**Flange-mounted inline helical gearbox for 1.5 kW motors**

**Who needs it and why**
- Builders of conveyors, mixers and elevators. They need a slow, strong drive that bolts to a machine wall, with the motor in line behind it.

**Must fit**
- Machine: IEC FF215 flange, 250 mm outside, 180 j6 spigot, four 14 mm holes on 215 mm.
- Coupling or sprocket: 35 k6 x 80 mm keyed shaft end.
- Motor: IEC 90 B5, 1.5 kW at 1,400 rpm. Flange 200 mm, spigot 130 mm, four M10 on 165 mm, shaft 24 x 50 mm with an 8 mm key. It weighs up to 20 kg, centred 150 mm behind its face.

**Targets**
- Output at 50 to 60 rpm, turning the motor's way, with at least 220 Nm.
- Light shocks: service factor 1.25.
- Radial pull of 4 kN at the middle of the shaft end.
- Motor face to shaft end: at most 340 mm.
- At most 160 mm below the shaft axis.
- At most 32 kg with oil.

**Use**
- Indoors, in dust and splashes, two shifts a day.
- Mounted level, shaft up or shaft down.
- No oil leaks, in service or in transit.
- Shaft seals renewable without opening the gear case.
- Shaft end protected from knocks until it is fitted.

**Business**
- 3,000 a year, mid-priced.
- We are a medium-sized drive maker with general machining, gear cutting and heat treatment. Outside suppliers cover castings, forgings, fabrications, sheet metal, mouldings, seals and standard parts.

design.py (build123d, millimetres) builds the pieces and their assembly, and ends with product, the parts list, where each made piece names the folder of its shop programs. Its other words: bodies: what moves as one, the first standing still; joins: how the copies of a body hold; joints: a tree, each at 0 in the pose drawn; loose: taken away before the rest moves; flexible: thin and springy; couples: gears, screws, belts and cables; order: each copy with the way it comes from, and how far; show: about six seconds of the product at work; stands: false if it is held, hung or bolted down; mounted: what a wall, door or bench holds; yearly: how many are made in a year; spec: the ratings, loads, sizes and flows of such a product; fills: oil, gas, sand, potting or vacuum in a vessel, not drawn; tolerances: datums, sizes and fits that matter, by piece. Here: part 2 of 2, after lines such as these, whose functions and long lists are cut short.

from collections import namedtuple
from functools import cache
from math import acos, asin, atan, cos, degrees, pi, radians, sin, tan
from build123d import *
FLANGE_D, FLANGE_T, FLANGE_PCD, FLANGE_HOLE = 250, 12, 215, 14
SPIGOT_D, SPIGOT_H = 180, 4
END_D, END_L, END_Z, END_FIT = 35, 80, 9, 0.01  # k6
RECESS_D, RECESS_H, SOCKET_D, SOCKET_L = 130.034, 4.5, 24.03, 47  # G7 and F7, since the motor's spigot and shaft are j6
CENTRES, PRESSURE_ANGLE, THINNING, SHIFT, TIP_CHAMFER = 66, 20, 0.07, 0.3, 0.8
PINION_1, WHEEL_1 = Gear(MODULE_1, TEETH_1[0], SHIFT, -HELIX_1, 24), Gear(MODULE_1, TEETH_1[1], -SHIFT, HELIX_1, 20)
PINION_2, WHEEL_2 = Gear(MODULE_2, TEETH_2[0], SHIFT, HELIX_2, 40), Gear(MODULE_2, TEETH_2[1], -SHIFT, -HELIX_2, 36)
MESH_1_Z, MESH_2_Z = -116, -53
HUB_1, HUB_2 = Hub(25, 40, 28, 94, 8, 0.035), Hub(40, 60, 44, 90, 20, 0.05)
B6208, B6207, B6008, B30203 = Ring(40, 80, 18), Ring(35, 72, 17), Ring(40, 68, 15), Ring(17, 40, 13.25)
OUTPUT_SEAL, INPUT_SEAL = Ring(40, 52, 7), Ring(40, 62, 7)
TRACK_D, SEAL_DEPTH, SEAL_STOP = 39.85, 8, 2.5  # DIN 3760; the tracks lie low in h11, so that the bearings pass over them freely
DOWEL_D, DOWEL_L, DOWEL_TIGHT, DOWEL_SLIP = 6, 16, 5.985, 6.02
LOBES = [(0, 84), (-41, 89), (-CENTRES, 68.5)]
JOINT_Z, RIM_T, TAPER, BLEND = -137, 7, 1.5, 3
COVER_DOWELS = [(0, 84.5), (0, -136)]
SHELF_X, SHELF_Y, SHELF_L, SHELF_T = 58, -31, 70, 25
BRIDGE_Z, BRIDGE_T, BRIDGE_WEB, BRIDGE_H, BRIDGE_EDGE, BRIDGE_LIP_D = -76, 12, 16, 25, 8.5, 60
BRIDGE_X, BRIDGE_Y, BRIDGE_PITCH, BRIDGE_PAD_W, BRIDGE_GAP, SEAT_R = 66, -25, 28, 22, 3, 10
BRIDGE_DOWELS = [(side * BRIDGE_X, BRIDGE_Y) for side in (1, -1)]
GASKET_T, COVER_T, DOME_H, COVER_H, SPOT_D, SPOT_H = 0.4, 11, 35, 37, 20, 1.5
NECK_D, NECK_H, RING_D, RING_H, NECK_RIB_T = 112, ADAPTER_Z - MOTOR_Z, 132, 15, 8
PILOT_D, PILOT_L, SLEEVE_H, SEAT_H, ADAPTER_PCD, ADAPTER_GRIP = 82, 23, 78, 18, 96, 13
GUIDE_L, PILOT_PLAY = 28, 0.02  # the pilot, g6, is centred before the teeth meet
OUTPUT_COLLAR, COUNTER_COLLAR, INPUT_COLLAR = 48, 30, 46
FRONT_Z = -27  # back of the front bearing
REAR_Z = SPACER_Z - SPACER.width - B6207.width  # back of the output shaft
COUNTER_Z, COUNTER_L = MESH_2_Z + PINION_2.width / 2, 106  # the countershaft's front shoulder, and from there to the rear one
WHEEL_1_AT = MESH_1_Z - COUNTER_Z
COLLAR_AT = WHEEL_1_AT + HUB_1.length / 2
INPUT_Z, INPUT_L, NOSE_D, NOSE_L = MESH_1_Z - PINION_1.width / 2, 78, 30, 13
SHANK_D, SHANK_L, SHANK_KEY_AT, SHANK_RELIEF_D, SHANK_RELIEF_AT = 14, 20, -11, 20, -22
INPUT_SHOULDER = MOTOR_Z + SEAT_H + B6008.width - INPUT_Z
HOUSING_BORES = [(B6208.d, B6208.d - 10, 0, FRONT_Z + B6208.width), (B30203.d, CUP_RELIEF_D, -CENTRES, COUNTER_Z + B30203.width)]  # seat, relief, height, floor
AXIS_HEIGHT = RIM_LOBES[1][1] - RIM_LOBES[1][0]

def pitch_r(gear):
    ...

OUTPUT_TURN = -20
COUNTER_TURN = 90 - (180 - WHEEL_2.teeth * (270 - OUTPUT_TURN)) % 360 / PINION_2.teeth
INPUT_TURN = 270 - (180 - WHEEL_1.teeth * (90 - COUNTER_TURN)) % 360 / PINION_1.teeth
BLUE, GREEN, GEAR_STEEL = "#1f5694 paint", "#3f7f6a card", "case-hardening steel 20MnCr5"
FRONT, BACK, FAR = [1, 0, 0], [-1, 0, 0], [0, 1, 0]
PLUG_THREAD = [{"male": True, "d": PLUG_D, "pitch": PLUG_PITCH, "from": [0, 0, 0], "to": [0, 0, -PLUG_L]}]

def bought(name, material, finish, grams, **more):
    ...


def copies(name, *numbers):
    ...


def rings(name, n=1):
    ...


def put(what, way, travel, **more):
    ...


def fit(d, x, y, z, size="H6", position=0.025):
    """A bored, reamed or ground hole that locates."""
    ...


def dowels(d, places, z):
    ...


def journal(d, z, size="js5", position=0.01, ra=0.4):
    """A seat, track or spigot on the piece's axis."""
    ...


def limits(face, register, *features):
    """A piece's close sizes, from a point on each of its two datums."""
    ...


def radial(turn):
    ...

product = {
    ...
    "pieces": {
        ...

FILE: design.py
        "Cover gasket": {"folder": "cover_gasket", "material": "card", "finish": GREEN},  # oil-proof fibre jointing, drawn as cut; the screws squeeze it about 15%
        "Adapter gasket": {"folder": "adapter_gasket", "material": "card", "finish": GREEN},  # the same jointing
        "Shaft protector": {"folder": "shaft_protector", "material": "LDPE", "finish": "#e2bd1c plastic", "flexible": True},
        "Label": {"folder": "label", "material": "PET", "finish": "white plastic"},
        **{f"{name} bearing {ring} ring": {"bought": f"BEARING {number}"} for name, number in (("Front", 6208), ("Rear", 6207), ("Input", 6008)) for ring in ("inner", "outer")},
        "Taper bearing inner ring": bought("taper roller bearing 30203, 17 x 40 x 13.25", "bearing steel 100Cr6", "ground steel", 50),
        "Taper bearing outer ring": bought("taper roller bearing 30203, 17 x 40 x 13.25", "bearing steel 100Cr6", "ground steel", 25),
        "Output seal": bought("rotary shaft seal 40 x 52 x 7, type A, nbr", "rubber NBR", "black rubber", 13),
        "Input seal": bought("rotary shaft seal 40 x 62 x 7, type A, nbr", "rubber NBR", "black rubber", 27),
        "Shaft end key": bought("parallel key DIN6885 A 10 x 8 x 70, steel C45", "steel C45", "bright steel", 42),
        "Output wheel key": bought("parallel key DIN6885 A 12 x 8 x 36, steel C45", "steel C45", "bright steel", 25),
        "First wheel key": bought("parallel key DIN6885 A 8 x 7 x 25, steel C45", "steel C45", "bright steel", 10),
        "Pinion key": bought("parallel key DIN6885 A 5 x 5 x 14, steel C45", "steel C45", "bright steel", 2.5),
        "Bore circlip": bought("bore circlip DIN 472 68 x 2.5, groove 71 x 2.65", "spring steel", "blackened steel", 18, flexible=True),
        "Shaft circlip": bought("shaft circlip DIN 471 25 x 1.2, groove 23.9 x 1.3", "spring steel", "blackened steel", 2, flexible=True),
        "Output shim": bought("shim ring 56 x 72 x 1, steel, DIN 988", "steel DC01", "steel", 13),
        "Countershaft shim": bought("shim ring 28 x 40 x 1, steel, DIN 988", "steel DC01", "steel", 5),
        "Input shim": bought("shim ring 55 x 68 x 1, steel, DIN 988", "steel DC01", "steel", 10),
        "Sealing ring": bought("flat sealing ring DIN 7603 10 x 14 x 1, copper, for M10", "copper", "copper", 0.6),
        "Breather": bought("breather plug M10x1, brass, with a check valve that opens at 0.2 bar", "brass C360", "brass", 15, threads=PLUG_THREAD),
        **{name: bought("screw plug DIN908 M10x1, steel, hexagon socket 5", "mild steel S235", "zinc steel", 7, threads=PLUG_THREAD) for name in ("Level plug", "Drain plug")},
        "Spare plug": bought("screw plug DIN910 M10x1, steel, hexagon head 10", "mild steel S235", "zinc steel", 12, threads=PLUG_THREAD),
        "Dowel": {"bought": "ISO2338 6x16"},
        "Bridge screw, thread lock": {"bought": "ISO4762 M8x25"},
        "Adapter screw, thread lock": {"bought": "ISO4762 M6x25"},
        "Cover screw, thread lock": {"bought": "ISO4017 M8x25", "finish": "zinc steel"},
        "Cover washer": {"bought": "ISO7089 M8", "finish": "zinc steel"},
        "Motor bolt": {"bought": "ISO4017 M10x35", "finish": "zinc steel"},
        "Motor washer": {"bought": "ISO7089 M10", "finish": "zinc steel"},
        "Motor nut": {"bought": "ISO4032 M10", "finish": "zinc steel"},
    },
    "bodies": {
        "frame": ["Housing-1"],
        "input": ["Input shaft-1", "Input pinion-1", "Pinion key-1", *copies("Input bearing inner ring", 1, 2)],
        "counter": ["Countershaft-1", "First wheel-1", "First wheel key-1", "Shaft circlip-1", *copies("Taper bearing inner ring", 1, 2)],
        "output": ["Output shaft-1", "Output wheel-1", "Output wheel key-1", "Shaft end key-1", "Spacer-1", "Front bearing inner ring-1", "Rear bearing inner ring-1"],
        "protector": ["Shaft protector-1"],
    },
    "joins": [
        *[[piece, seat, "press"] for seat, pieces in {
            "Output shaft-1": ["Output wheel-1", "Output wheel key-1", "Shaft end key-1", "Front bearing inner ring-1", "Rear bearing inner ring-1"],
            "Countershaft-1": ["First wheel-1", "First wheel key-1", *copies("Taper bearing inner ring", 1, 2)],
            "Input shaft-1": ["Input pinion-1", *copies("Input bearing inner ring", 1, 2)],
            "Input pinion-1": ["Pinion key-1"],
            "Housing-1": ["Output seal-1", *copies("Dowel", 1, 2)],
            "Cover-1": copies("Dowel", 3, 4),
            "Motor adapter-1": ["Input seal-1"],
        }.items() for piece in pieces],
        ["Bore circlip-1", "Motor adapter-1", "snap"],  # sprung into its groove
        ["Label-1", "Housing-1", "glue"],  # self-adhesive
    ],
    "joints": [
        {"name": "input", "type": "hinge", "on": "frame", "moves": "input", "at": [INPUT_Z, 0, AXIS_HEIGHT], "axis": FRONT},
        {"name": "counter", "type": "hinge", "on": "frame", "moves": "counter", "at": [COUNTER_Z, 0, AXIS_HEIGHT - CENTRES], "axis": FRONT},
        {"name": "output", "type": "hinge", "on": "frame", "moves": "output", "at": [0, 0, AXIS_HEIGHT], "axis": FRONT},
        {"name": "protector", "type": "slide", "on": "output", "moves": "protector", "at": [END_Z, 0, AXIS_HEIGHT], "axis": FRONT, "range": [0, END_L + 20], "loose": True},  # sticks by its ribs, and is pulled off before use
    ],
    "couples": [
        {"follows": "counter", "drive": "input", "ratio": -PINION_1.teeth / WHEEL_1.teeth, "between": ["First wheel-1", "Input pinion-1"]},
        {"follows": "output", "drive": "counter", "ratio": -PINION_2.teeth / WHEEL_2.teeth, "between": ["Output wheel-1", "Countershaft-1"]},
    ],
    "order": [
        {"put": ["Housing-1"]},
        put([*copies("Dowel", 1, 2), "Taper bearing outer ring-1"], BACK, 140),
        {"group": "countershaft", "steps": [
            {"put": ["Countershaft-1"]},
            put("First wheel key-1", radial(COUNTER_TURN), 20),
            put("First wheel-1", BACK, 60),  # pressed on cold, with the bare shaft standing on its front end
            put("Shaft circlip-1", BACK, 30),
            put("Taper bearing inner ring-2", BACK, 20),
            put("Taper bearing inner ring-1", FRONT, 20)]},
        {"group": "output shaft", "steps": [
            {"put": ["Output shaft-1"]},
            put("Output wheel key-1", radial(OUTPUT_TURN), 20),
            put("Output wheel-1", BACK, 70),
            put("Spacer-1", BACK, 30),
            put(rings("Rear"), BACK, 30),
            put(rings("Front"), FRONT, 120)]},
        {"group": "gear set", "steps": [
            {"put": ["Bearing bridge-1"]},
            put("Output shim-1", FRONT, 30),
            put("@output shaft", FRONT, 30),
            put("@countershaft", [0, 0, -1], 60)]},
        put("@gear set", BACK, 240),
        put(copies("Bridge screw, thread lock", 1, 2, 3, 4), BACK, 100),
        {"group": "cover", "steps": [
            {"put": ["Cover-1"]},
            put(copies("Dowel", 3, 4), FRONT, 30),
            put("Countershaft shim-1", FRONT, 30),  # picked by gauging the seat's depth, and the height over the housing's joint face of the cup laid on its cone
            put("Taper bearing outer ring-2", FRONT, 30),
            put("Cover gasket-1", FRONT, 30)]},
        put("@cover", BACK, 40),
        put(copies("Cover washer", 1, 2, 3, 4, 5, 6), BACK, 40),
        put(copies("Cover screw, thread lock", 1, 2, 3, 4, 5, 6), BACK, 60),
        put("Sealing ring-5", BACK, 20),
        put("Spare plug-2", BACK, 20),
        {"group": "pinion", "steps": [{"put": ["Input pinion-1"]}, put("Pinion key-1", radial(INPUT_TURN), 20)]},
        {"group": "input shaft", "steps": [
            {"put": ["Input shaft-1"]},
            put("@pinion", FRONT, 30),
            put(rings("Input", 1), BACK, 40),
            put(rings("Input", 2), FRONT, 60)]},
        {"group": "adapter", "steps": [
            {"put": ["Motor adapter-1"]},
            put("@input shaft", FRONT, 80),
            put("Input shim-1", FRONT, 45),
            put("Bore circlip-1", FRONT, 45),
            put("Input seal-1", BACK, 20),
            put(copies("Motor bolt", 1, 2, 3, 4), FRONT, 140),
            put(copies("Motor washer", 1, 2, 3, 4), BACK, 30),
            put(copies("Motor nut", 1, 2, 3, 4), BACK, 30),
            put("Adapter gasket-1", FRONT, 80)]},
        put("@adapter", BACK, 80, lead=2 * pi * pitch_r(PINION_1) / tan(radians(PINION_1.helix)), at=[0, 0, AXIS_HEIGHT]),
        put(copies("Adapter screw, thread lock", 1, 2, 3, 4), BACK, 80),
        put("Output seal-1", FRONT, 100),  # over a fitting sleeve
        put("Shaft end key-1", radial(OUTPUT_TURN), 120),
        put(copies("Sealing ring", 1, 2, 3, 4), FAR, 80),
        put(["Breather-1", "Level plug-1", "Drain plug-1", "Spare plug-1"], FAR, 80),
        put("Label-1", [0, -1, 0], 50),
        put("Shaft protector-1", FRONT, 90),
    ],
    "show": [{"move": {"protector": END_L + 20}, "seconds": 1}, {"move": {"input": 9000}, "seconds": 5, "steady": True}],
    "fills": [{"in": "Housing-1", "of": "mineral oil", "litres": 1.4}],
    "tolerances": {
        "Housing": limits(
            [0, LOBES[0][1] - 5, JOINT_Z], [B6208.d / 2, 0, FRONT_Z + 5], *[fit(d, 0, y, z - 5) for d, _, y, z in HOUSING_BORES],
            *dowels(DOWEL_TIGHT, BRIDGE_DOWELS, BRIDGE_Z), *dowels(DOWEL_SLIP, COVER_DOWELS, JOINT_Z),
            fit(OUTPUT_SEAL.d, 0, 0, 0, "H8", 0.05), journal(SPIGOT_D, SPIGOT_H / 2, [-0.011, 0.014], 0.05, 1.6)),  # the spigot is j6
        "Cover": limits(
            [0, LOBES[0][1] - 5, 0], [PILOT_D / 2, 0, COVER_H - 5],
            fit(PILOT_D, 0, 0, COVER_H - 5), fit(B30203.d, 0, -CENTRES, 5), *dowels(DOWEL_TIGHT, COVER_DOWELS, 0)),
        "Bearing bridge": limits([SHELF_X + 2, BRIDGE_Y, 0], [B6207.d / 2, 0, 5], fit(B6207.d, 0, 0, 5), *dowels(DOWEL_SLIP, BRIDGE_DOWELS, 0)),
        "Motor adapter": limits(
            [ADAPTER_PCD / 2, 0, NECK_H], [PILOT_D / 2, 0, NECK_H + 5], journal(PILOT_D - PILOT_PLAY, NECK_H + 5, "js6", 0.03, 1.6), fit(B6008.d, 0, 0, SEAT_H + 5, position=0.03),
            fit(RECESS_D, 0, 0, RECESS_H / 2, "js7", 0.04), fit(INPUT_SEAL.d, 0, 0, RECESS_H + 5, "H8", 0.05)),
        "Output shaft": limits(
            [OUTPUT_COLLAR / 2 - 1, 0, FRONT_Z], [B6208.bore / 2, 0, FRONT_Z + 5], journal(B6208.bore, FRONT_Z + 5), journal(B6207.bore, REAR_Z + 5),
            journal(HUB_2.bore, MESH_2_Z), journal(TRACK_D, 0, "js6"), journal(END_D, END_Z + END_L / 2, "js6")),
        "Input shaft": limits(
            [INPUT_COLLAR / 2 - 1, 0, INPUT_SHOULDER], [B6008.bore / 2, 0, INPUT_SHOULDER - 5], journal(B6008.bore, -NOSE_L - 5), journal(B6008.bore, INPUT_SHOULDER - 5),
            journal(TRACK_D, 7 - INPUT_L, "js6"), fit(SOCKET_D, 0, 0, SOCKET_L / 2 - INPUT_L, "js7"), fit(SHANK_D, 0, 0, -5, position=0.01)),
        "Countershaft": limits(
            [COUNTER_COLLAR / 2 - 1, 0, COLLAR_AT], [B30203.bore / 2, 0, 5], journal(B30203.bore, 5), journal(B30203.bore, -COUNTER_L - 5), journal(HUB_1.bore, WHEEL_1_AT)),
        "Input pinion": limits([SHANK_D / 2 + 0.8, 0, 0], [-SHANK_D / 2, 0, -5], journal(SHANK_D, -5)),
        **{name: limits([1 - hub.d / 2, 0, hub.length / 2], [-hub.bore / 2, 0, 0], fit(hub.bore, 0, 0, 0, position=0.01)) for name, hub in (("First wheel", HUB_1), ("Output wheel", HUB_2))},
    },
    "stands": False,
    "mounted": ["Housing-1"],
    "spec": {
        "mates": [["Motor adapter-1", "IEC 90 B5 input"], ["Output shaft-1", "keyed shaft 35"], ["Housing-1", f"PCD {FLANGE_PCD}"]],
        "work": [{"drive": "input", "by": "motor", "out": "output", "travel": 14.3, "newtons": 240000, "rated": 10200}],  # degrees for one turn of the motor, and N mm
        "loads": [{"joint": "output", "newton_metres": 245}, {"on": "Output shaft-1", "newtons": 4000, "way": [0, 0, -1], "at": [END_Z + END_L / 2, 0, AXIS_HEIGHT]}],
        "rpm": 1400, "size": [325, FLANGE_D, 269], "grams": 27500,  # with oil
    },
}
